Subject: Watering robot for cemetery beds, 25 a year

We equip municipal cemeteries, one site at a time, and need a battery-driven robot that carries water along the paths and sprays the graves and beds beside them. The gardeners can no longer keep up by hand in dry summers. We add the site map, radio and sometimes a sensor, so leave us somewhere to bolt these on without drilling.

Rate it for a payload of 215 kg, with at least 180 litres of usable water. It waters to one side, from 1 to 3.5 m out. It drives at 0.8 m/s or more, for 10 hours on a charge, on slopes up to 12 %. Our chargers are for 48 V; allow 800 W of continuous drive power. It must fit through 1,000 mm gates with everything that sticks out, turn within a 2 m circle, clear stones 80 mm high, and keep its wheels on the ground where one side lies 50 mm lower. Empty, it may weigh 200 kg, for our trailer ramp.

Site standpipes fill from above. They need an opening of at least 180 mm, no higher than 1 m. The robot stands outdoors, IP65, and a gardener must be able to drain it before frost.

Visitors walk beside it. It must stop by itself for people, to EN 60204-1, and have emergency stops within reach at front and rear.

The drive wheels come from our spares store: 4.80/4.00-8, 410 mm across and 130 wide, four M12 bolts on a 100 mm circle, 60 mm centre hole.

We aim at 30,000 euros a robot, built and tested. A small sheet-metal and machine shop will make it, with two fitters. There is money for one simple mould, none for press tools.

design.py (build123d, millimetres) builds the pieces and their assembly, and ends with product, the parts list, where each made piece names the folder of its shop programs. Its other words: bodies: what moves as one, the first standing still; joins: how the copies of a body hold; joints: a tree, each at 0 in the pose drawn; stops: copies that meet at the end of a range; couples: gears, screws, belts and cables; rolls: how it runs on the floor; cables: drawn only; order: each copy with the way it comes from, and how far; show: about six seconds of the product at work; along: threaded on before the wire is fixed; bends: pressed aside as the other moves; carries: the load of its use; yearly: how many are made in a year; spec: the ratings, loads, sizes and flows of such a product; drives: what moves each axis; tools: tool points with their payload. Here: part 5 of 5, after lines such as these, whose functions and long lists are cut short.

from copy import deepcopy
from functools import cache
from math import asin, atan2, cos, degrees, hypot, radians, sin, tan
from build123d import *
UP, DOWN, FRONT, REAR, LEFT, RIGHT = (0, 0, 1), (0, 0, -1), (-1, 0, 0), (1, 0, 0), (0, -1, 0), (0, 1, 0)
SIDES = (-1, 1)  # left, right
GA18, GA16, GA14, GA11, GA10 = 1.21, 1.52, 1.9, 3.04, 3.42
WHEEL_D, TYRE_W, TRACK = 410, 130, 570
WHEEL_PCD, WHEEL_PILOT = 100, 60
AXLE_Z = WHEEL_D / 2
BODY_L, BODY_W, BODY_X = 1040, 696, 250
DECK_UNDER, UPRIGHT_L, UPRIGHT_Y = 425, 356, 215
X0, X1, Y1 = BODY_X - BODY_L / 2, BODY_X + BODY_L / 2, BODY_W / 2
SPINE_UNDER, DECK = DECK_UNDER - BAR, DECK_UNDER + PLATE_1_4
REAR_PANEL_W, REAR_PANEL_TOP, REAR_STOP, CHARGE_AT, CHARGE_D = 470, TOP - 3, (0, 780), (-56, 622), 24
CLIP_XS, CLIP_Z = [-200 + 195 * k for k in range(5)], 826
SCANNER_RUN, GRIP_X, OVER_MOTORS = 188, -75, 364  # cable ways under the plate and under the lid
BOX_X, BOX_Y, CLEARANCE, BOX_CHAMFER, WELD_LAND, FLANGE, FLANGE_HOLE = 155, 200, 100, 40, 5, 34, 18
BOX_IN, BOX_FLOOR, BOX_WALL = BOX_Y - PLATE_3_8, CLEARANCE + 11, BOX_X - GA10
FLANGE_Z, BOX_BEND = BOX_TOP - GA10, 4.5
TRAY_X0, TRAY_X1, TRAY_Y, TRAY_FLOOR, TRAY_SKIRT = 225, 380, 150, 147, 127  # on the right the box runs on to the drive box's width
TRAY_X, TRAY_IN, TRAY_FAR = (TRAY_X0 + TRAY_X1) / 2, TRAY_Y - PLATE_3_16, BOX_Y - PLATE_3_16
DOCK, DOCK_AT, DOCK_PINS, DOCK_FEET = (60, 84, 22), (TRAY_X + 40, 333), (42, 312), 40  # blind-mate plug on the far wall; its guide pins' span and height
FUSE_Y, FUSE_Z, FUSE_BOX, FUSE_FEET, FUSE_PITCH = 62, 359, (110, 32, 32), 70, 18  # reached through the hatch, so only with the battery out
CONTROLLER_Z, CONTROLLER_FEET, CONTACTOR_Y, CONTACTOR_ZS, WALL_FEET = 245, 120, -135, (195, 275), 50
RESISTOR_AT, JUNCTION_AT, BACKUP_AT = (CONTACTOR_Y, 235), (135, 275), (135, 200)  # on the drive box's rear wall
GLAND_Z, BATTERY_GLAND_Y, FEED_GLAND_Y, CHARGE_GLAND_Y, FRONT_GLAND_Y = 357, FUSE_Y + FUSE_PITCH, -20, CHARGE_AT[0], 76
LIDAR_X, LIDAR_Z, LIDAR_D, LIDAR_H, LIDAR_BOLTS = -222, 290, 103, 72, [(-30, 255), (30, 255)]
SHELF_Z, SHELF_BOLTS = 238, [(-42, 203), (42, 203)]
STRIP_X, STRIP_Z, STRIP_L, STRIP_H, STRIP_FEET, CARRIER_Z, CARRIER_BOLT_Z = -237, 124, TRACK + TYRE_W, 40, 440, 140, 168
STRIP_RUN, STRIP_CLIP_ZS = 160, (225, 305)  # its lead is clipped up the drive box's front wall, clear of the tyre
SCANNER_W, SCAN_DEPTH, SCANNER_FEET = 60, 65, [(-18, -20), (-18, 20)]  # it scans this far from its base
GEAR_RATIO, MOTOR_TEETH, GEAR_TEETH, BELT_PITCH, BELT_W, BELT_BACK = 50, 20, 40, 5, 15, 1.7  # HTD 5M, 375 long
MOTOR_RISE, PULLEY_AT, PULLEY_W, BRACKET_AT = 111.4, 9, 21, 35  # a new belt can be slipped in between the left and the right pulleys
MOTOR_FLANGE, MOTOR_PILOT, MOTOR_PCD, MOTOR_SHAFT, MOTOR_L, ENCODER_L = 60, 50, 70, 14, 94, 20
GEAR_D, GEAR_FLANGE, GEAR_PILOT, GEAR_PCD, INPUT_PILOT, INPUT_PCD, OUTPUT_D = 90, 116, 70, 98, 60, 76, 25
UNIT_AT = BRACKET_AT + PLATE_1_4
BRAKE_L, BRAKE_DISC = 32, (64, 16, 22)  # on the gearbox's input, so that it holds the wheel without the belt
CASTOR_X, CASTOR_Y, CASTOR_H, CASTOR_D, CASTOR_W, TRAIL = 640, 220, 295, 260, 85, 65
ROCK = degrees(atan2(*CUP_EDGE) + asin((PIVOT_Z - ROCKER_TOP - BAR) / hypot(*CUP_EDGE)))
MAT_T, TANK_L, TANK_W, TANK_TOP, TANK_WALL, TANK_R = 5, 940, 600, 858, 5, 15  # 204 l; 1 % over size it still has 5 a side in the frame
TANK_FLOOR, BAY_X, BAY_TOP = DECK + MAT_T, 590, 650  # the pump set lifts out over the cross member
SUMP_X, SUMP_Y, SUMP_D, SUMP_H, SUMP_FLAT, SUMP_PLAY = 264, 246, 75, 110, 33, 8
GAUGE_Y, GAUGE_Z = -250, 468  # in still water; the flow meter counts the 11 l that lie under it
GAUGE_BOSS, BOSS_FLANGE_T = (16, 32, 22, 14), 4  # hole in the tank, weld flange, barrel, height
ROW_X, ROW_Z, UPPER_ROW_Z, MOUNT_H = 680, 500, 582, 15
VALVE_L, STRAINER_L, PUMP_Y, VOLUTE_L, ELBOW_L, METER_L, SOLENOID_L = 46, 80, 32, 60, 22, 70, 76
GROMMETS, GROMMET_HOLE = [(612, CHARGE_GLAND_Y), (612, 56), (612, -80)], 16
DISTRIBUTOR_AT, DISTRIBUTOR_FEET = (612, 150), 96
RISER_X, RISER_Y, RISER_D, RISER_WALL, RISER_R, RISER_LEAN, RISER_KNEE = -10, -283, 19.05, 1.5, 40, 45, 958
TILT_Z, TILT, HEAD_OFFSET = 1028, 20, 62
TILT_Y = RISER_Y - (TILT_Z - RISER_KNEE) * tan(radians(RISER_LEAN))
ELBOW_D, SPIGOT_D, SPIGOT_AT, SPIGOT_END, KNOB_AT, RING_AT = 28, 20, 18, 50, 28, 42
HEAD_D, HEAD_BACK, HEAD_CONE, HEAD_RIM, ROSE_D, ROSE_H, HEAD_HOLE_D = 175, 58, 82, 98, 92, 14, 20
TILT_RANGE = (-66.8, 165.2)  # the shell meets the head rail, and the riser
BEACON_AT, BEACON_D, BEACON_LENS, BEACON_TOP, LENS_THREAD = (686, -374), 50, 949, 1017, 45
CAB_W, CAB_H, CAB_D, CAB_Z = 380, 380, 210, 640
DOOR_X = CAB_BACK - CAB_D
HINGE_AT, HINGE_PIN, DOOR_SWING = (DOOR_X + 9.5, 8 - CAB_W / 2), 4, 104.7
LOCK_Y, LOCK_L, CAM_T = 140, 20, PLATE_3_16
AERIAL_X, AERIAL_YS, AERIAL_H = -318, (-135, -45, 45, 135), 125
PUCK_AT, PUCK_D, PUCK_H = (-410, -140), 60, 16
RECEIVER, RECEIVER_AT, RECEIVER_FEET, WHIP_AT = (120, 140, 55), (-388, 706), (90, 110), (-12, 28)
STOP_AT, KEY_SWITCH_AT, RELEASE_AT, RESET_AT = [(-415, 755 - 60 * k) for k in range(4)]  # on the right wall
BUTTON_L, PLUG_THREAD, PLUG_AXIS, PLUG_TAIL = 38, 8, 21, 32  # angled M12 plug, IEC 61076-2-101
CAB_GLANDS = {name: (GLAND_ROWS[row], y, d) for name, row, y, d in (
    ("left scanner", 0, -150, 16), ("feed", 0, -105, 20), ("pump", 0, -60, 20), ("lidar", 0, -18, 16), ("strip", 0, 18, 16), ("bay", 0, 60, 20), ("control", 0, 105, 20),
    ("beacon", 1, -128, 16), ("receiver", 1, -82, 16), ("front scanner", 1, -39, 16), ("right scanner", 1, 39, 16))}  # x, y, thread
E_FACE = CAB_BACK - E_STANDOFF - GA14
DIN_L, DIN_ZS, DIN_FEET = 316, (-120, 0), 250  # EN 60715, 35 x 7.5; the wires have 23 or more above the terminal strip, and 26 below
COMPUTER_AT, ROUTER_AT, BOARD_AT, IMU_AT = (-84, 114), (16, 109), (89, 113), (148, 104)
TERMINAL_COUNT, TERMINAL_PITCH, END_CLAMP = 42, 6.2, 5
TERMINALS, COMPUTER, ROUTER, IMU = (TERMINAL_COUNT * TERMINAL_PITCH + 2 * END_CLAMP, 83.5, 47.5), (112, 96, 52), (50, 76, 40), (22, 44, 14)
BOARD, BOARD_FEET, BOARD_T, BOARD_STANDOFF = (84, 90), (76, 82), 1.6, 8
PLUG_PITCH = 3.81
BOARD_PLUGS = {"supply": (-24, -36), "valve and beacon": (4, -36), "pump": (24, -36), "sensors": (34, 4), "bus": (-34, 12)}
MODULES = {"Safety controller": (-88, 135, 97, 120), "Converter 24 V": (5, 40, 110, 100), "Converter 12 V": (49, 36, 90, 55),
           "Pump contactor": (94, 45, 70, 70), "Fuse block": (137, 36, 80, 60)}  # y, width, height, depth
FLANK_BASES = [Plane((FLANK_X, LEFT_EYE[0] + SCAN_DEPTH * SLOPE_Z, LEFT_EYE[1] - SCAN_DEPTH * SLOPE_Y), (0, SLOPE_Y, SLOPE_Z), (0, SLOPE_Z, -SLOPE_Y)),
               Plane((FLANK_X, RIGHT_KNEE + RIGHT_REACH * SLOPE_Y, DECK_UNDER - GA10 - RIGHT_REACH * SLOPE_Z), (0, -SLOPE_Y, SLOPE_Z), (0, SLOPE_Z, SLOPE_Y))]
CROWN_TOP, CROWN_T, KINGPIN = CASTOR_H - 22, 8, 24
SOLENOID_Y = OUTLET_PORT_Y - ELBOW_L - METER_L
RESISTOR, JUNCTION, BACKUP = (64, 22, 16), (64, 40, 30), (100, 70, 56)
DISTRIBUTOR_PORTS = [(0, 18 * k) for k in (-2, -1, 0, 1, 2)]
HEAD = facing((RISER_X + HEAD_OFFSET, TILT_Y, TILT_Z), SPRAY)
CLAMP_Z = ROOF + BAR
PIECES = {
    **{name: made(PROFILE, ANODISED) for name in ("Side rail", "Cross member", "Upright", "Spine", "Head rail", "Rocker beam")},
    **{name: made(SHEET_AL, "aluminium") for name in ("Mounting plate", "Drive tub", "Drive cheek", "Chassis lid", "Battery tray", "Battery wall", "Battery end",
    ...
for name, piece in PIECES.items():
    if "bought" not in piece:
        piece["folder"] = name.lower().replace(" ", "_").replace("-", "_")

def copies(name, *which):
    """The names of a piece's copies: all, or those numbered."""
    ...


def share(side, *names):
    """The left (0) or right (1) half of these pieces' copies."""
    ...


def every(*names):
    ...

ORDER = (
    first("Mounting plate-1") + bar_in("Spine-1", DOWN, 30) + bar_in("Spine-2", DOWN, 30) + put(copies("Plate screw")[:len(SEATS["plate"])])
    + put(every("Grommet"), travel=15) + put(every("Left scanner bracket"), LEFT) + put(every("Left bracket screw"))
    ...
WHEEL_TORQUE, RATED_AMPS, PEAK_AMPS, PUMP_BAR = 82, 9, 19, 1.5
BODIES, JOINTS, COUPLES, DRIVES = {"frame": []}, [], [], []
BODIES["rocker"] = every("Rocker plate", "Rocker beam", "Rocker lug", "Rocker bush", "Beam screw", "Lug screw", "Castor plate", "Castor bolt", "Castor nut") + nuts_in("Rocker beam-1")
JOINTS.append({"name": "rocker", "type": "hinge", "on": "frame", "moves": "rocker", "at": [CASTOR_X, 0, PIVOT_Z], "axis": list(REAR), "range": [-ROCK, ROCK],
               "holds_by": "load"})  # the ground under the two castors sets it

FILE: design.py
for side, name in enumerate(("left", "right")):
    s, k = SIDES[side], side + 1
    BODIES[f"{name} wheel"] = share(side, "Gearbox output", "Wheel shaft", "Wheel bearing inner", "Bearing spacer", "Gearbox key", "Hub key", "Hub", "Hub washer", "Hub lock washer",
                                    "Hub screw", "Rim", "Tyre", "Wheel lock washer", "Wheel bolt")
    BODIES[f"{name} gearbox input"] = share(side, "Gearbox input", "Gearbox pulley") + [f"Pulley key-{k + 2}", f"Pulley set screw-{k + 2}"]
    BODIES[f"{name} rotor"] = share(side, "Motor rotor", "Motor pulley") + [f"Pulley key-{k}", f"Pulley set screw-{k}"]
    BODIES[f"{name} castor"] = share(side, "Castor fork", "Castor axle", "Castor spacer", "Castor bearing inner", "Axle lock washer", "Axle screw")
    BODIES[f"{name} castor wheel"] = share(side, "Castor rim", "Castor tyre", "Castor bearing outer")
    JOINTS += [{"name": f"{name} {body}", "type": "hinge", "on": on, "moves": f"{name} {body}", "at": at, "axis": list(axis)} for body, on, at, axis in (
        ("wheel", "frame", [0, s * TRACK / 2, AXLE_Z], RIGHT),
        ("gearbox input", "frame", [0, s * UNIT_AT, AXLE_Z], RIGHT),
        ("rotor", "frame", [0, s * UNIT_AT, AXLE_Z + MOTOR_RISE], RIGHT),
        ("castor", "rocker", [CASTOR_X, s * CASTOR_Y, CROWN_TOP], UP),
        ("castor wheel", f"{name} castor", [CASTOR_X - TRAIL, s * CASTOR_Y, CASTOR_D / 2], RIGHT))]
    COUPLES += [{"follows": f"{name} gearbox input", "drive": f"{name} wheel", "ratio": GEAR_RATIO, "between": [f"Gearbox input-{k}", f"Gearbox output-{k}"], "unit": True},
                {"follows": f"{name} rotor", "drive": f"{name} gearbox input", "between": [f"Motor pulley-{k}", f"Gearbox pulley-{k}"], "belt": f"Belt-{k}"}]
    # 0.91 N m x 100 at 90 %; the controller's current limit keeps the peak under the gearbox's 180 N m; 4200 rpm / 100 gives 0.9 m/s
    DRIVES.append({"joint": f"{name} wheel", "by": [f"Motor stator-{k}", f"Motor rotor-{k}"], "rated": WHEEL_TORQUE, "peak": WHEEL_TORQUE * PEAK_AMPS // RATED_AMPS, "speed": 252, "brake": True})
BODIES.update({"riser": every("Riser foot", "Riser", "Riser elbow", "Wave washer", "Swivel O-ring"), "head": every("Head swivel", "Keeper screw", "Tilt knob", "Head neck", "Head shell", "Head face"),
               "door": every("Door", "Door seal", "Lock housing", "Lock nut"), "lock": every("Lock insert", "Lock cam", "Cam washer", "Cam screw")})
JOINTS += [
    {"name": "head pan", "type": "hinge", "on": "frame", "moves": "riser", "at": [RISER_X, RISER_Y, CLAMP_Z], "axis": list(UP), "holds_by": ["Riser clamp-1", "Riser foot-1"]},
    {"name": "head tilt", "type": "hinge", "on": "riser", "moves": "head", "at": [RISER_X + KNOB_AT, TILT_Y, TILT_Z], "axis": list(FRONT), "range": list(TILT_RANGE),
     "holds_by": ["Tilt knob-1", "Riser elbow-1"]},
    {"name": "door", "type": "hinge", "on": "frame", "moves": "door", "at": [*HINGE_AT, CAB_Z], "axis": list(UP), "range": [0, DOOR_SWING], "after": {"lock": 90}, "holds_by": "hand"},
    {"name": "lock", "type": "hinge", "on": "door", "moves": "lock", "at": [DOOR_X, LOCK_Y, CAB_Z], "axis": list(FRONT), "range": [0, 90],
     "holds_by": ["Lock cam-1", "Cabinet shell-1"]},  # its stops are inside the bought lock
]


def joined(how, these, those):
    """Joins each of these to its share of those."""
    these, those = every(these), every(those)
    return [[copy, those[k * len(those) // len(these)], how] for k, copy in enumerate(these)]


JOINS = (
    # TIG seams; the sump is hot-plate welded and the gauge boss spin-welded; the neck is silver-soldered
    joined("weld", "Drive cheek", "Drive tub") + joined("weld", "Battery wall", "Battery tray") + joined("weld", "Battery end", "Battery tray")
    + joined("weld", "Box gusset", "Drive tub") + joined("weld", "Battery back", "Battery tray") + joined("weld", "Battery back", "Battery wall")
    + joined("weld", "Battery end", "Battery wall") + joined("weld", "Riser elbow", "Riser") + joined("weld", "Riser foot", "Riser")
    + joined("weld", "Filler collar", "Filler sieve") + joined("solder", "Head neck", "Head swivel")
    + joined("weld", "Head shell", "Head neck") + joined("weld", "Head face", "Head shell") + joined("weld", "Sump", "Tank") + joined("weld", "Gauge boss", "Tank")
    + joined("weld", "Cabinet roof", "Cabinet shell") + joined("weld", "Cabinet floor", "Cabinet shell") + joined("weld", "Cabinet hanger", "Cabinet shell")
    + [["Hinge ear-1", "Cabinet floor-1", "weld"], ["Hinge ear-2", "Cabinet roof-1", "weld"]]
    + joined("press", "Wheel bearing outer", "Bearing housing") + joined("press", "Wheel bearing inner", "Wheel shaft") + joined("press", "Shaft seal", "Bearing housing")
    + joined("press", "Castor bearing outer", "Castor rim") + joined("press", "Rocker bush", "Rocker lug") + joined("press", "Hinge pin", "Hinge ear")
    # nuts and standoffs are clinched, and the tank's inserts are melted in
    + joined("press", "Blind nut", "Drive tub")
    + joined("press", "Service nut", "Rear panel") + joined("press", "Floor standoff", "Drive tub") + joined("press", "Cover standoff", "Battery end")
    + joined("press", "Plate standoff", "Cabinet shell") + joined("press", "Board standoff", "Electronics plate") + joined("press", "Clinch nut", "Electronics plate")
    + joined("press", "Sieve insert", "Tank")
    + joined("glue", "Door seal", "Door") + joined("glue", "Cover gasket", "Battery cover") + joined("glue", "Floor gasket", "Floor cover")
    + joined("glue", "Lid gasket", "Chassis lid") + joined("glue", "Gasket stop", "Chassis lid") + joined("glue", "Cable grip", "Chassis lid")
    + joined("glue", "Deck clip", "Mounting plate") + joined("glue", "Strip clip", "Drive tub") + [[clip, "Side panel-1", "glue"] for clip in copies("Cable clip")]
    # the hoses are pushed over barbs, and their clips squeeze them onto the shanks
    + joined("clamp", "Suction clip", "Suction hose") + joined("clamp", "Pressure clip", "Pressure hose") + joined("clamp", "Hose hanger", "Pressure hose")
    + [["Suction hose-1", "Ball valve-1", "press"], ["Suction hose-1", "Strainer-1", "press"], ["Pressure hose-1", "Solenoid valve-1", "press"], ["Pressure hose-1", "Riser socket-1", "press"]]
    + [["Terminal strip-1", "DIN rail-1", "snap"]] + [[name + "-1", "DIN rail-2", "snap"] for name in MODULES]
)


def cable(d, finish, *points):
    """A cable along corner points, each corner rounded to a little over three diameters."""
    points = [Vector(p) for p in points]
    ways = [(b - a).normalized() for a, b in zip(points, points[1:])]
    route = [(points[0], ways[0])]
    for corner, before, after in zip(points[1:], ways, ways[1:]):
        run = 3.1 * d * tan(radians(before.get_angle(after)) / 2)
        route += [(corner - before * run, before), (corner + after * run, after)]
    route.append((points[-1], ways[-1]))
    route = [stop for stop, ahead in zip(route, route[1:]) if (ahead[0] - stop[0]).dot(stop[1]) > 1] + route[-1:]
    return {"d": d, "finish": finish, "through": [["frame", [round(v, 1) for v in p], [round(v, 3) for v in way]] for p, way in route]}


def into_cabinet(name, loop_z=396):
    """From the drip loop up through this gland, and into the front of the terminal strip."""
    x, y, _ = CAB_GLANDS[name]
    z, reach = CAB_Z + DIN_ZS[0] - TERMINALS[1] / 2 + 18, (TERMINAL_COUNT - 1) * TERMINAL_PITCH / 2
    return [(x, y, loop_z), (x, y, z), (E_FACE - TERMINALS[2], max(y, -reach), z)]


def jumper(d, finish, start, end, height):
    """A wire in the cabinet between two (y, z, height above the plate)."""
    (y0, z0, h0), (y1, z1, h1) = start, end
    return cable(d, finish, *[(E_FACE - h, y, CAB_Z + z) for y, z, h in ((y0, z0, h0), (y0, z0, height), (y1, z1, height), (y1, z1, h1))])


def terminal(name, row, dy=0):
    """A terminal in the upper (1) or lower (-1) row of a module."""
    y, _, h, depth = MODULES[name]
    return y + dy, DIN_ZS[1] + row * (h / 2 - 6), depth - 12


def strip_terminal(y):
    return y, DIN_ZS[0] + TERMINALS[1] / 2 - 6, TERMINALS[2] - 12


def socket(at, size, dy=0, dz=-38):
    return at[0] + dy, at[1] + dz, size[2]


def board_terminal(name, pin=0):
    dy, dz = BOARD_PLUGS[name]
    return BOARD_AT[0] + dy - pin * PLUG_PITCH, BOARD_AT[1] + dz, BOARD_STANDOFF - GA14 + BOARD_T + 9.2  # the mouth of the socket


POWER, SIGNAL, PLUS, DATA, SAFETY = "#e2661a plastic", "#8f8f8c plastic", "red plastic", "#2f8f4e plastic", "#f2c80f plastic"
FUSE_X, FEED_Z = TRAY_X1 - GA10 - FUSE_BOX[2] - 8, DECK_UNDER - 6
JUNCTION_X, RESISTOR_X, BRAKE_Z = BOX_WALL - JUNCTION[2], BOX_WALL - RESISTOR[2], AXLE_Z + GEAR_D / 2 + 7
STUD_X, SOCKET_X, LOOP_X, MOTOR_Z, CLIP_RISE = BOX_WALL - 56, BOX_WALL - 34, 63, AXLE_Z + MOTOR_RISE, 5
LOW_STUD, HIGH_STUD = CONTACTOR_ZS
UNDER_FLANGE = FLANGE_Z - 16  # the leads of lidar and front scanner pass clear of the flange's edge
BAY_RUN, PORT_Z, UNDER_DECK, PANEL_RUN = DISTRIBUTOR_AT[0], DECK + 32, 394, -Y1 - GA14 - CLIP_RISE
PORTS = [(BAY_RUN, DISTRIBUTOR_AT[1] + v) for _, v in DISTRIBUTOR_PORTS]
SAGS = [(x + dx, PANEL_RUN, CLIP_Z - sag) for x in CLIP_XS[::-1] for dx, sag in ((20, 0), (-20, 0), (-97, 9))][:-1]  # from clip to clip
# The beacon lead's spare length is doubled back along the panel and tied
SPARE = [(x, PANEL_RUN - out, CLIP_Z + dz) for x, out, dz in ((-275, 0, -4), (-275, 7, -44), (-200, 12, -8), (-130, 12, 12), (-40, 12, 14), (-40, 18, -26), (-130, 18, -10), (-200, 18, 0))]
METER_Y, COIL_Y, GAUGE_X = SOLENOID_Y + METER_L / 2, SOLENOID_Y - SOLENOID_L / 2, BAY_X + GAUGE_BOSS[3] + 27
FLANK_SOCKETS = [base.origin - base.z_dir * 23 + Vector(FRONT) * SCANNER_W / 2 for base in FLANK_BASES]
STOP_INPUT = terminal("Safety controller", 1, -18)
FRONT_PLUG_Y, REAR_PLUG_X = CAB_W / 2 - BUTTON_L - PLUG_AXIS, X1 + 2 * GA14 - BUTTON_L - PLUG_AXIS


def to_junction(d, finish, dy, dz, x, *points):
    """A lead in the drive box that ends on the terminal block, which it comes to from x."""
    y, z = JUNCTION_AT[0] + dy, JUNCTION_AT[1] + dz
    return cable(d, finish, *points, (x, y, z), (JUNCTION_X, y, z))


def from_button(at, terminal_at, finish=SAFETY, dx=0):
    """A lead from a switch in the cabinet's right wall."""
    (x, z), (y, high, h) = at, terminal_at
    return cable(4, finish, (x + dx, CAB_W / 2 - BUTTON_L, z), (x + dx, y, z), (x + dx, y, CAB_Z + high), (E_FACE - h, y, CAB_Z + high))


def from_flank(side, name):
    """A flank scanner's lead: up behind the rocker, and along the mounting plate."""
    start, run = FLANK_SOCKETS[side], (SIDES[side] * SCANNER_RUN, DECK_UNDER - CLIP_RISE)
    return cable(6, "black rubber", start, start + Vector(FRONT) * 26, (start.X - 50, *run), (-225, *run), *into_cabinet(name, 402))


# Supply rails. The battery plugs into its dock; every lead that leaves the battery box passes its own fuse first.
#   48 V (54.6 V full), 50 A fuse (2 x 6 mm2): two contactors in series -> motor controller, 2 x 9 A rated, limited to 2 x 19 A.
#     The upper contactor closes first and charges the controller through the resistor across the lower, which follows a second later.
#   48 V, 25 A fuse (feed cable, 2 x 4 mm2 with enable and CAN pairs), 13 A at most -> 32 A terminals -> fuse block -> both converters, and pump contactor -> pump, 7 A (2 x 2.5 mm2).
#   48 V charging, 30 A fuse (2 x 4 mm2 with the pilot core): socket -> battery, whose charging contacts are dead until the charger closes the pilot.
#   24 V, 5 A, converter, 3.4 A at most: safety controller, motor controller's logic, three scanners, receiver, release battery's charger, and the IO board with beacon and level sensor.
#   24 V switched, from the safety controller's outputs: coils, brakes, and on a pin of its own at the IO board the valve and the pump contactor's coil.
#   24 V, 2 A, release battery: the brakes alone, through the release button and a diode.
#   12 V, 5 A, converter: computer, router; the lidar from the computer's port. 5 V: flow meter from the IO board, inertial sensor from the computer, encoders from the motor controller.
# The key switch closes the battery's enable input, which the battery itself feeds, by way of terminal strip, feed cable and dock: switched off, the robot stops as below, and 2 s later the output is dead.
# Each motor and encoder has its own lead to the motor controller. Coils and mirror contacts, brakes and their speed sensors, release battery, and the controller's
#   logic supply with CAN and its quick stop with safe torque off each have a lead to the drive terminal, and go on by the 25-core control cable and the terminal strip.
# The safety controller uses 20 of its 24 inputs: two stop buttons, three scanners, switch strip, radio stop and key switch (two each), mirror contacts, release button,
#   reset button, and the computer's drive enable, by which the computer can ask for a stop and the brakes. Its speed monitor reads both gearboxes' speed sensors.
#   It shares the CAN pair with computer, battery and motor controller, and so has both motors' speeds.
# It uses 11 of its 12 outputs. At once: the stop request to the motor controller's quick-stop input; the supply of valve and pump contactor.
#   Delayed: safe torque off (two), each contactor's coil, each brake. Besides: the reset button's lamp, and two that choose the scanners' fields by the wheels' speeds.
# A stop shuts pump and valve and ramps the wheels down at 1.5 m/s2: from 0.9 m/s, 110 of reaction and 270 of ramp. 0.7 s after the request torque goes off,
#   the contactors open and the brakes fall (category 1 of EN 60204-1); they do so at once if a wheel leaves the ramp or doesn't follow its motor, as when a belt breaks.
#   After a stop button, radio stop or fault only the reset button enables the drives again; after a scanner's stop the beacon warns for 2 s, and the robot goes on.
#   In turns the tail swings at 0.3 m/s at most and stands after 70; the field on that flank is 500 wide.
# The brakes alone give 2 x 2 x 50 / 0.205 = 975 N, 1080 with the gears' friction, against 800 N of the drives and 553 N that pull the full robot down 15 %.
#   If the supply fails at 0.9 m/s it stands after 140 full; half full or empty its castors hop, by 6 degrees at most, and come down again.
#   For that the computer keeps to 0.5 m/s on falls over 5 %, and to slopes of 15 %, by the inertial sensor.
# While the release button is held the brakes are open and the drives cut, even with the key off or the battery out: the robot can be pushed.
# Drain mode: the reset button, held for 5 s at a standstill, keeps torque off, contactors open and brakes on until the key is turned off. The safety controller
#   then supplies the valve, and the computer opens it and leaves the pump off. A shorter press resets, when the button is let go.
# The IO board switches valve, beacon and pump contactor, and reads flow meter and level sensor, through the terminal strip and the bay cable; a stop leaves its logic and the beacon on.
# The computer sets the pump's speed, and so the throw for each bed, by the RS-485 pair in the pump's cable.
# The outside cables take 77 of the terminal strip's 84 ways; the lidar's goes straight to the computer. One cable is drawn for both poles and their signal cores
CABLES = [
    # dock to fuses, load and charging; fuses to contactors and controller, to the cabinet and to the charging socket
    *[cable(10, POWER, (x, TRAY_FAR - DOCK[2], FUSE_Z), (x, FUSE_Y + FUSE_BOX[0] / 2, FUSE_Z)) for x in (DOCK_AT[0] + 10, DOCK_AT[0] + 23)],

    cable(10, POWER, (FUSE_X, BATTERY_GLAND_Y, FUSE_Z), (TRAY_X, BATTERY_GLAND_Y, GLAND_Z), (LOOP_X, BATTERY_GLAND_Y, GLAND_Z),
          (LOOP_X, CONTACTOR_Y + 10, HIGH_STUD), (STUD_X, CONTACTOR_Y + 10, HIGH_STUD)),
    cable(10, POWER, *[(x, CONTACTOR_Y - 10, z) for x, z in ((STUD_X, HIGH_STUD), (LOOP_X, HIGH_STUD), (LOOP_X, LOW_STUD), (STUD_X, LOW_STUD))]),
    cable(10, POWER, (STUD_X, CONTACTOR_Y + 10, LOW_STUD), (LOOP_X, CONTACTOR_Y + 10, LOW_STUD), (LOOP_X, -40, CONTROLLER_Z - 38), (SOCKET_X, -40, CONTROLLER_Z - 38)),
    *[cable(3, PLUS, (RESISTOR_X, CONTACTOR_Y + s * 24, RESISTOR_AT[1]), (80, CONTACTOR_Y + s * 24, RESISTOR_AT[1]), (80, CONTACTOR_Y + s * 10, LOW_STUD), (STUD_X, CONTACTOR_Y + s * 10, LOW_STUD))
      for s in SIDES],
    cable(10, "black rubber", *[(x, FUSE_Y - FUSE_PITCH, FUSE_Z) for x in (FUSE_X, TRAY_X)], *[(x, FEED_GLAND_Y, GLAND_Z) for x in (TRAY_X, 450)],
          *[(x, FEED_GLAND_Y, FEED_Z) for x in (450, -130)], (-255, -75, FEED_Z - 6), *into_cabinet("feed", 385)),
    cable(10, POWER, *[(x, FUSE_Y, FUSE_Z) for x in (FUSE_X, TRAY_X - 18)], *[(x, CHARGE_GLAND_Y, GLAND_Z) for x in (TRAY_X - 18, 470)], (520, CHARGE_GLAND_Y, 380),
          (*GROMMETS[0], 380), (BAY_RUN, *CHARGE_AT), (X1 + 2 * GA14 - 26, *CHARGE_AT)),
    # motors and encoders
    *[cable(d, finish, (MOTOR_FLANGE / 2 + 9, s * (UNIT_AT + along), MOTOR_Z), (x, s * (UNIT_AT + along), MOTOR_Z), (x, s * y, CONTROLLER_Z + 38), (SOCKET_X, s * y, CONTROLLER_Z + 38))
      for s in SIDES for d, finish, along, x, y in ((7, POWER, MOTOR_L - 19, 84, 46), (5, DATA, MOTOR_L + 9, 72, 12))],
    # to the drive terminal: brakes, contactors' coils, motor controller, release battery, and the control cable from the cabinet
    *[to_junction(5, SIGNAL, dy, -12, 52, *[(x, s * (UNIT_AT + BRAKE_L / 2), BRAKE_Z) for x in (8, 52)]) for s, dy in zip(SIDES, (-8, -22))],
    *[to_junction(4, SIGNAL, dy, dz, 76, (BOX_WALL - 36, CONTACTOR_Y + 19.5, z), (BOX_WALL - 36, -95, z), (76, -75, CONTROLLER_Z + dz + 8), (76, 90, CONTROLLER_Z + dz + 8))
      for z, dy, dz in zip(CONTACTOR_ZS, (-8, -22), (0, 10))],
    to_junction(6, DATA, 6, -12, 92, *[(x, 45, CONTROLLER_Z) for x in (SOCKET_X, 92)]),
    to_junction(5, SAFETY, 6, 0, 100, *[(x, 20, CONTROLLER_Z) for x in (SOCKET_X, 100)]),  # stop request and safe torque off
    to_junction(4, PLUS, 22, -12, 80, *[(x, BACKUP_AT[0] + 22, BACKUP_AT[1]) for x in (BOX_WALL - BACKUP[2], 80)]),
    to_junction(10, SIGNAL, 14, 8, 88, *into_cabinet("control", 378)[::-1], *[(x, FRONT_GLAND_Y, GLAND_Z) for x in (-195, -128)],
                *[(x, FRONT_GLAND_Y, OVER_MOTORS) for x in (GRIP_X - 17, 10)], (88, JUNCTION_AT[0] + 14, OVER_MOTORS)),
    # from the chassis to the cabinet
    cable(9, "black rubber", (ROW_X - 56, PUMP_Y - 170, ROW_Z), (*GROMMETS[2], ROW_Z), (*GROMMETS[2], UNDER_DECK), (-220, GROMMETS[2][1], UNDER_DECK), *into_cabinet("pump")),
    cable(9, SIGNAL, (*PORTS[0], PORT_Z), (*PORTS[0], PORT_Z + 32), (*GROMMETS[1], PORT_Z + 32), (*GROMMETS[1], UNDER_DECK), (-220, GROMMETS[1][1], UNDER_DECK), *into_cabinet("bay")),
    from_flank(0, "left scanner"),
    from_flank(1, "right scanner"),
    cable(6, "black rubber", *[(LIDAR_X, y, LIDAR_Z + 9) for y in (-LIDAR_D / 2 - 8, -82)], *[(-180, -82, z) for z in (LIDAR_Z + 9, UNDER_FLANGE)], *[(*CAB_GLANDS["lidar"][:2], z) for z in (376, 484)],
          (E_FACE - 158, CAB_GLANDS["lidar"][1], 484), *[(E_FACE - h, COMPUTER_AT[0] - 15, CAB_Z + COMPUTER_AT[1] - 20) for h in (158, COMPUTER[2])]),
    cable(6, "black rubber", *[(LIDAR_X, y, SHELF_Z - 24) for y in (-30, -100)], *[(-180, -100, z) for z in (SHELF_Z - 24, UNDER_FLANGE)], (-300, -39, 386), *into_cabinet("front scanner", 386)),
    cable(6, "black rubber", *[(x, STRIP_RUN, STRIP_Z + STRIP_H / 2 + 6) for x in (STRIP_X - GA10 - 3, -195)], *[(-BOX_X - CLIP_RISE, STRIP_RUN, z) for z in (195, 335)],
          (-230, 150, 372), *into_cabinet("strip", 372)),
    cable(6, "#c9c9c6 plastic", (RECEIVER_AT[0] + 32, -CAB_W / 2 - 24, RECEIVER_AT[1] - RECEIVER[1] / 2 - 16), (RECEIVER_AT[0] + 32, -CAB_W / 2 - 24, 596), (-290, -203, 590),
          (-290, -203, 415), *into_cabinet("receiver", 402)),
    cable(6, SIGNAL, (*BEACON_AT, BEACON_LENS), (*BEACON_AT, 826), (640, PANEL_RUN, 812), *SAGS, *SPARE,
          (X0 - 14, PANEL_RUN - 12, 806), (X0 - 14, -260, 780), (X0 - 8, -245, 412), *into_cabinet("beacon", 404)),
    # pump bay: level sensor, flow meter, valve, rear stop button
    cable(5, "black rubber", (*PORTS[1], PORT_Z), (*PORTS[1], ROW_Z + 50), (BAY_RUN + 12, 0, ROW_Z + 50), *[(GAUGE_X, GAUGE_Y, z) for z in (ROW_Z + 50, GAUGE_Z + 20)]),
    cable(5, "black rubber", (*PORTS[2], PORT_Z), (*PORTS[2], UPPER_ROW_Z), (BAY_RUN + 12, 0, UPPER_ROW_Z), (BAY_RUN + 12, METER_Y, UPPER_ROW_Z), (ROW_X - 36, METER_Y, UPPER_ROW_Z)),
    cable(5, "black rubber", (*PORTS[3], PORT_Z), (*PORTS[3], UPPER_ROW_Z + 10), (BAY_RUN + 14, 0, UPPER_ROW_Z + 10), (BAY_RUN + 14, COIL_Y + 16, UPPER_ROW_Z + 10)),
    cable(5, SAFETY, (*PORTS[4], PORT_Z), (*PORTS[4], 620), *[(REAR_PLUG_X, REAR_STOP[0], z) for z in (620, REAR_STOP[1] - PLUG_TAIL)]),
    # in the cabinet
    jumper(5, PLUS, strip_terminal(124), terminal("Fuse block", -1), 72),
    jumper(4, PLUS, terminal("Fuse block", 1, -12), terminal("Converter 24 V", 1, 15), 108),
    jumper(4, PLUS, terminal("Fuse block", 1), terminal("Converter 12 V", 1, 4), 92),
    jumper(4, PLUS, terminal("Fuse block", 1, 12), terminal("Pump contactor", 1), 84),
    jumper(5, PLUS, terminal("Pump contactor", -1, -9), strip_terminal(87), 84),
    jumper(4, "blue plastic", terminal("Converter 24 V", -1, -10), terminal("Safety controller", -1, 45), 126),
    jumper(4, "blue plastic", terminal("Converter 24 V", -1, 10), strip_terminal(15), 108),
    jumper(4, "blue plastic", terminal("Converter 24 V", 1), board_terminal("supply", -1), 116),  # the board's standing supply
    jumper(4, "blue plastic", terminal("Converter 12 V", -1), strip_terminal(40), 70),
    jumper(4, "blue plastic", terminal("Converter 12 V", 1, -13), socket(COMPUTER_AT, COMPUTER, 45, -28), 106),
    jumper(4, "blue plastic", terminal("Converter 12 V", 1, 13), socket(ROUTER_AT, ROUTER, 14, -24), 68),
    jumper(8, SAFETY, terminal("Safety controller", -1, -9), strip_terminal(-96), 140),  # inputs and speed sensors
    jumper(5, SAFETY, terminal("Safety controller", -1, -54), strip_terminal(-127), 130),  # stop request, and the scanners' fields
    jumper(6, SAFETY, terminal("Safety controller", -1, -27), strip_terminal(-114), 134),  # delayed: safe torque off, coils and brakes
    jumper(4, DATA, terminal("Safety controller", -1, 18), strip_terminal(-71), 126),  # CAN
    jumper(4, SAFETY, terminal("Safety controller", 1, 54), board_terminal("supply", 1), 142),  # valve's and pump contactor's supply
    jumper(3, SAFETY, socket(COMPUTER_AT, COMPUTER, -48, -28), terminal("Safety controller", 1, -45), 132),  # drive enable
    jumper(6, SIGNAL, board_terminal("valve and beacon"), strip_terminal(105), 150),
    jumper(5, SIGNAL, board_terminal("sensors"), strip_terminal(114), 100),
    jumper(3, "blue plastic", board_terminal("pump"), terminal("Pump contactor", 1, 18), 78),
    jumper(4, DATA, board_terminal("bus"), socket(COMPUTER_AT, COMPUTER, 25, -20), 80),
    jumper(5, DATA, socket(COMPUTER_AT, COMPUTER, 5, -28), socket(ROUTER_AT, ROUTER, -14, -24), 88),
    jumper(6, DATA, socket(COMPUTER_AT, COMPUTER, 15), strip_terminal(-53), 150),  # CAN and RS-485
    jumper(3, "black rubber", socket(COMPUTER_AT, COMPUTER, -35, -20), socket(IMU_AT, IMU, 0, 0), 98),
    cable(4, SAFETY, *[(STOP_AT[0], FRONT_PLUG_Y, z) for z in (STOP_AT[1] + PLUG_TAIL, 805)], *[(STOP_AT[0], STOP_INPUT[0], z) for z in (805, CAB_Z + STOP_INPUT[1])],
          (E_FACE - STOP_INPUT[2], STOP_INPUT[0], CAB_Z + STOP_INPUT[1])),
    from_button(KEY_SWITCH_AT, terminal("Safety controller", 1), dx=-4),
    from_button(KEY_SWITCH_AT, strip_terminal(53), "blue plastic", 6),  # the battery's enable input
    from_button(RELEASE_AT, strip_terminal(65), PLUS),
    from_button(RESET_AT, terminal("Safety controller", -1, 63)),
    cable(3, "black rubber", *[(*PUCK_AT, z) for z in (CAB_Z + CAB_H / 2 - 12, 795)], *[(x, ROUTER_AT[0], 755) for x in (PUCK_AT[0], E_FACE - ROUTER[2])]),
    *[cable(3, "black rubber", (AERIAL_X, y, CAB_Z + CAB_H / 2 - 12), (AERIAL_X, y, 806), (-356, y, 806), (-356, ROUTER_AT[0] + y / 7, 772), (E_FACE - ROUTER[2], ROUTER_AT[0] + y / 7, 772))
      for y in AERIAL_YS],
]

product = {
    "name": "Watering robot",
    "yearly": 25,
    "pieces": PIECES,
    "bodies": BODIES,
    "joins": JOINS,
    "joints": JOINTS,
    "stops": [{"joint": "rocker", "at": -ROCK, "between": ["Rocker beam-1", "Rocker stop-1"]}, {"joint": "rocker", "at": ROCK, "between": ["Rocker beam-1", "Rocker stop-2"]},
              {"joint": "head tilt", "at": TILT_RANGE[0], "between": ["Head shell-1", "Head rail-1"]}, {"joint": "head tilt", "at": TILT_RANGE[1], "between": ["Head shell-1", "Riser-1"]},
              {"joint": "door", "at": 0, "between": ["Door seal-1", "Cabinet shell-1"]}, {"joint": "door", "at": DOOR_SWING, "between": ["Door-1", "Cabinet shell-1"]}],
    "bends": [[buffer, "Rocker beam-1"] for buffer in copies("Buffer")],
    "couples": COUPLES,
    "drives": DRIVES,
    "rolls": {"along": list(REAR), "wheels": [[f"{name} {wheel}", f"{tyre}-{k}"] for k, name in ((1, "left"), (2, "right")) for wheel, tyre in (("wheel", "Tyre"), ("castor wheel", "Castor tyre"))]},
    "tools": [{"on": "Tank-1", "at": [BODY_X - 30, 0, (TANK_FLOOR + TANK_TOP) / 2], "payload_kg": 215}],
    "carries": [{"on": ["Mounting plate-1"], "newtons": 2110}],
    "cables": CABLES,
    "order": ORDER,
    "show": [{"move": {"roll": -250, "left castor": 180, "right castor": 180}, "seconds": 0.9}, {"move": {"roll": -900}, "seconds": 1.3}, {"move": {"head tilt": -35}, "seconds": 0.8},
             {"move": {"head pan": 35, "head tilt": 15}, "seconds": 0.8}, {"move": {"head pan": -35}, "seconds": 0.9}, {"move": {"head pan": 0, "head tilt": 0}, "seconds": 0.6},
             {"move": {"roll": -1500}, "seconds": 1.5}],
    "spec": {"grams": 165000, "volts": 48, "watts": 800, "ip": 65, "run_hours": 10,
             "loads": [{"joint": f"{name} wheel", "newton_metres": WHEEL_TORQUE} for name in ("left", "right")] + [{"in": "Riser-1", "bar": PUMP_BAR}],
             "mates": [["Hub-1", f"PCD {WHEEL_PCD}"]],
             # from the sump to the pump under the tank's own head, and from the pump to the shower head
             "flows": [{"of": "water", "bar": 0.05, "in": [SUMP_X, SUMP_Y, TANK_FLOOR], "out": [ROW_X, PUMP_Y, ROW_Z], "bore": 16},
                       {"of": "water", "bar": PUMP_BAR, "in": [ROW_X, PUMP_Y, ROW_Z], "out": list((HEAD * Pos(0, 0, HEAD_RIM)).position), "bore": 10}]},
}
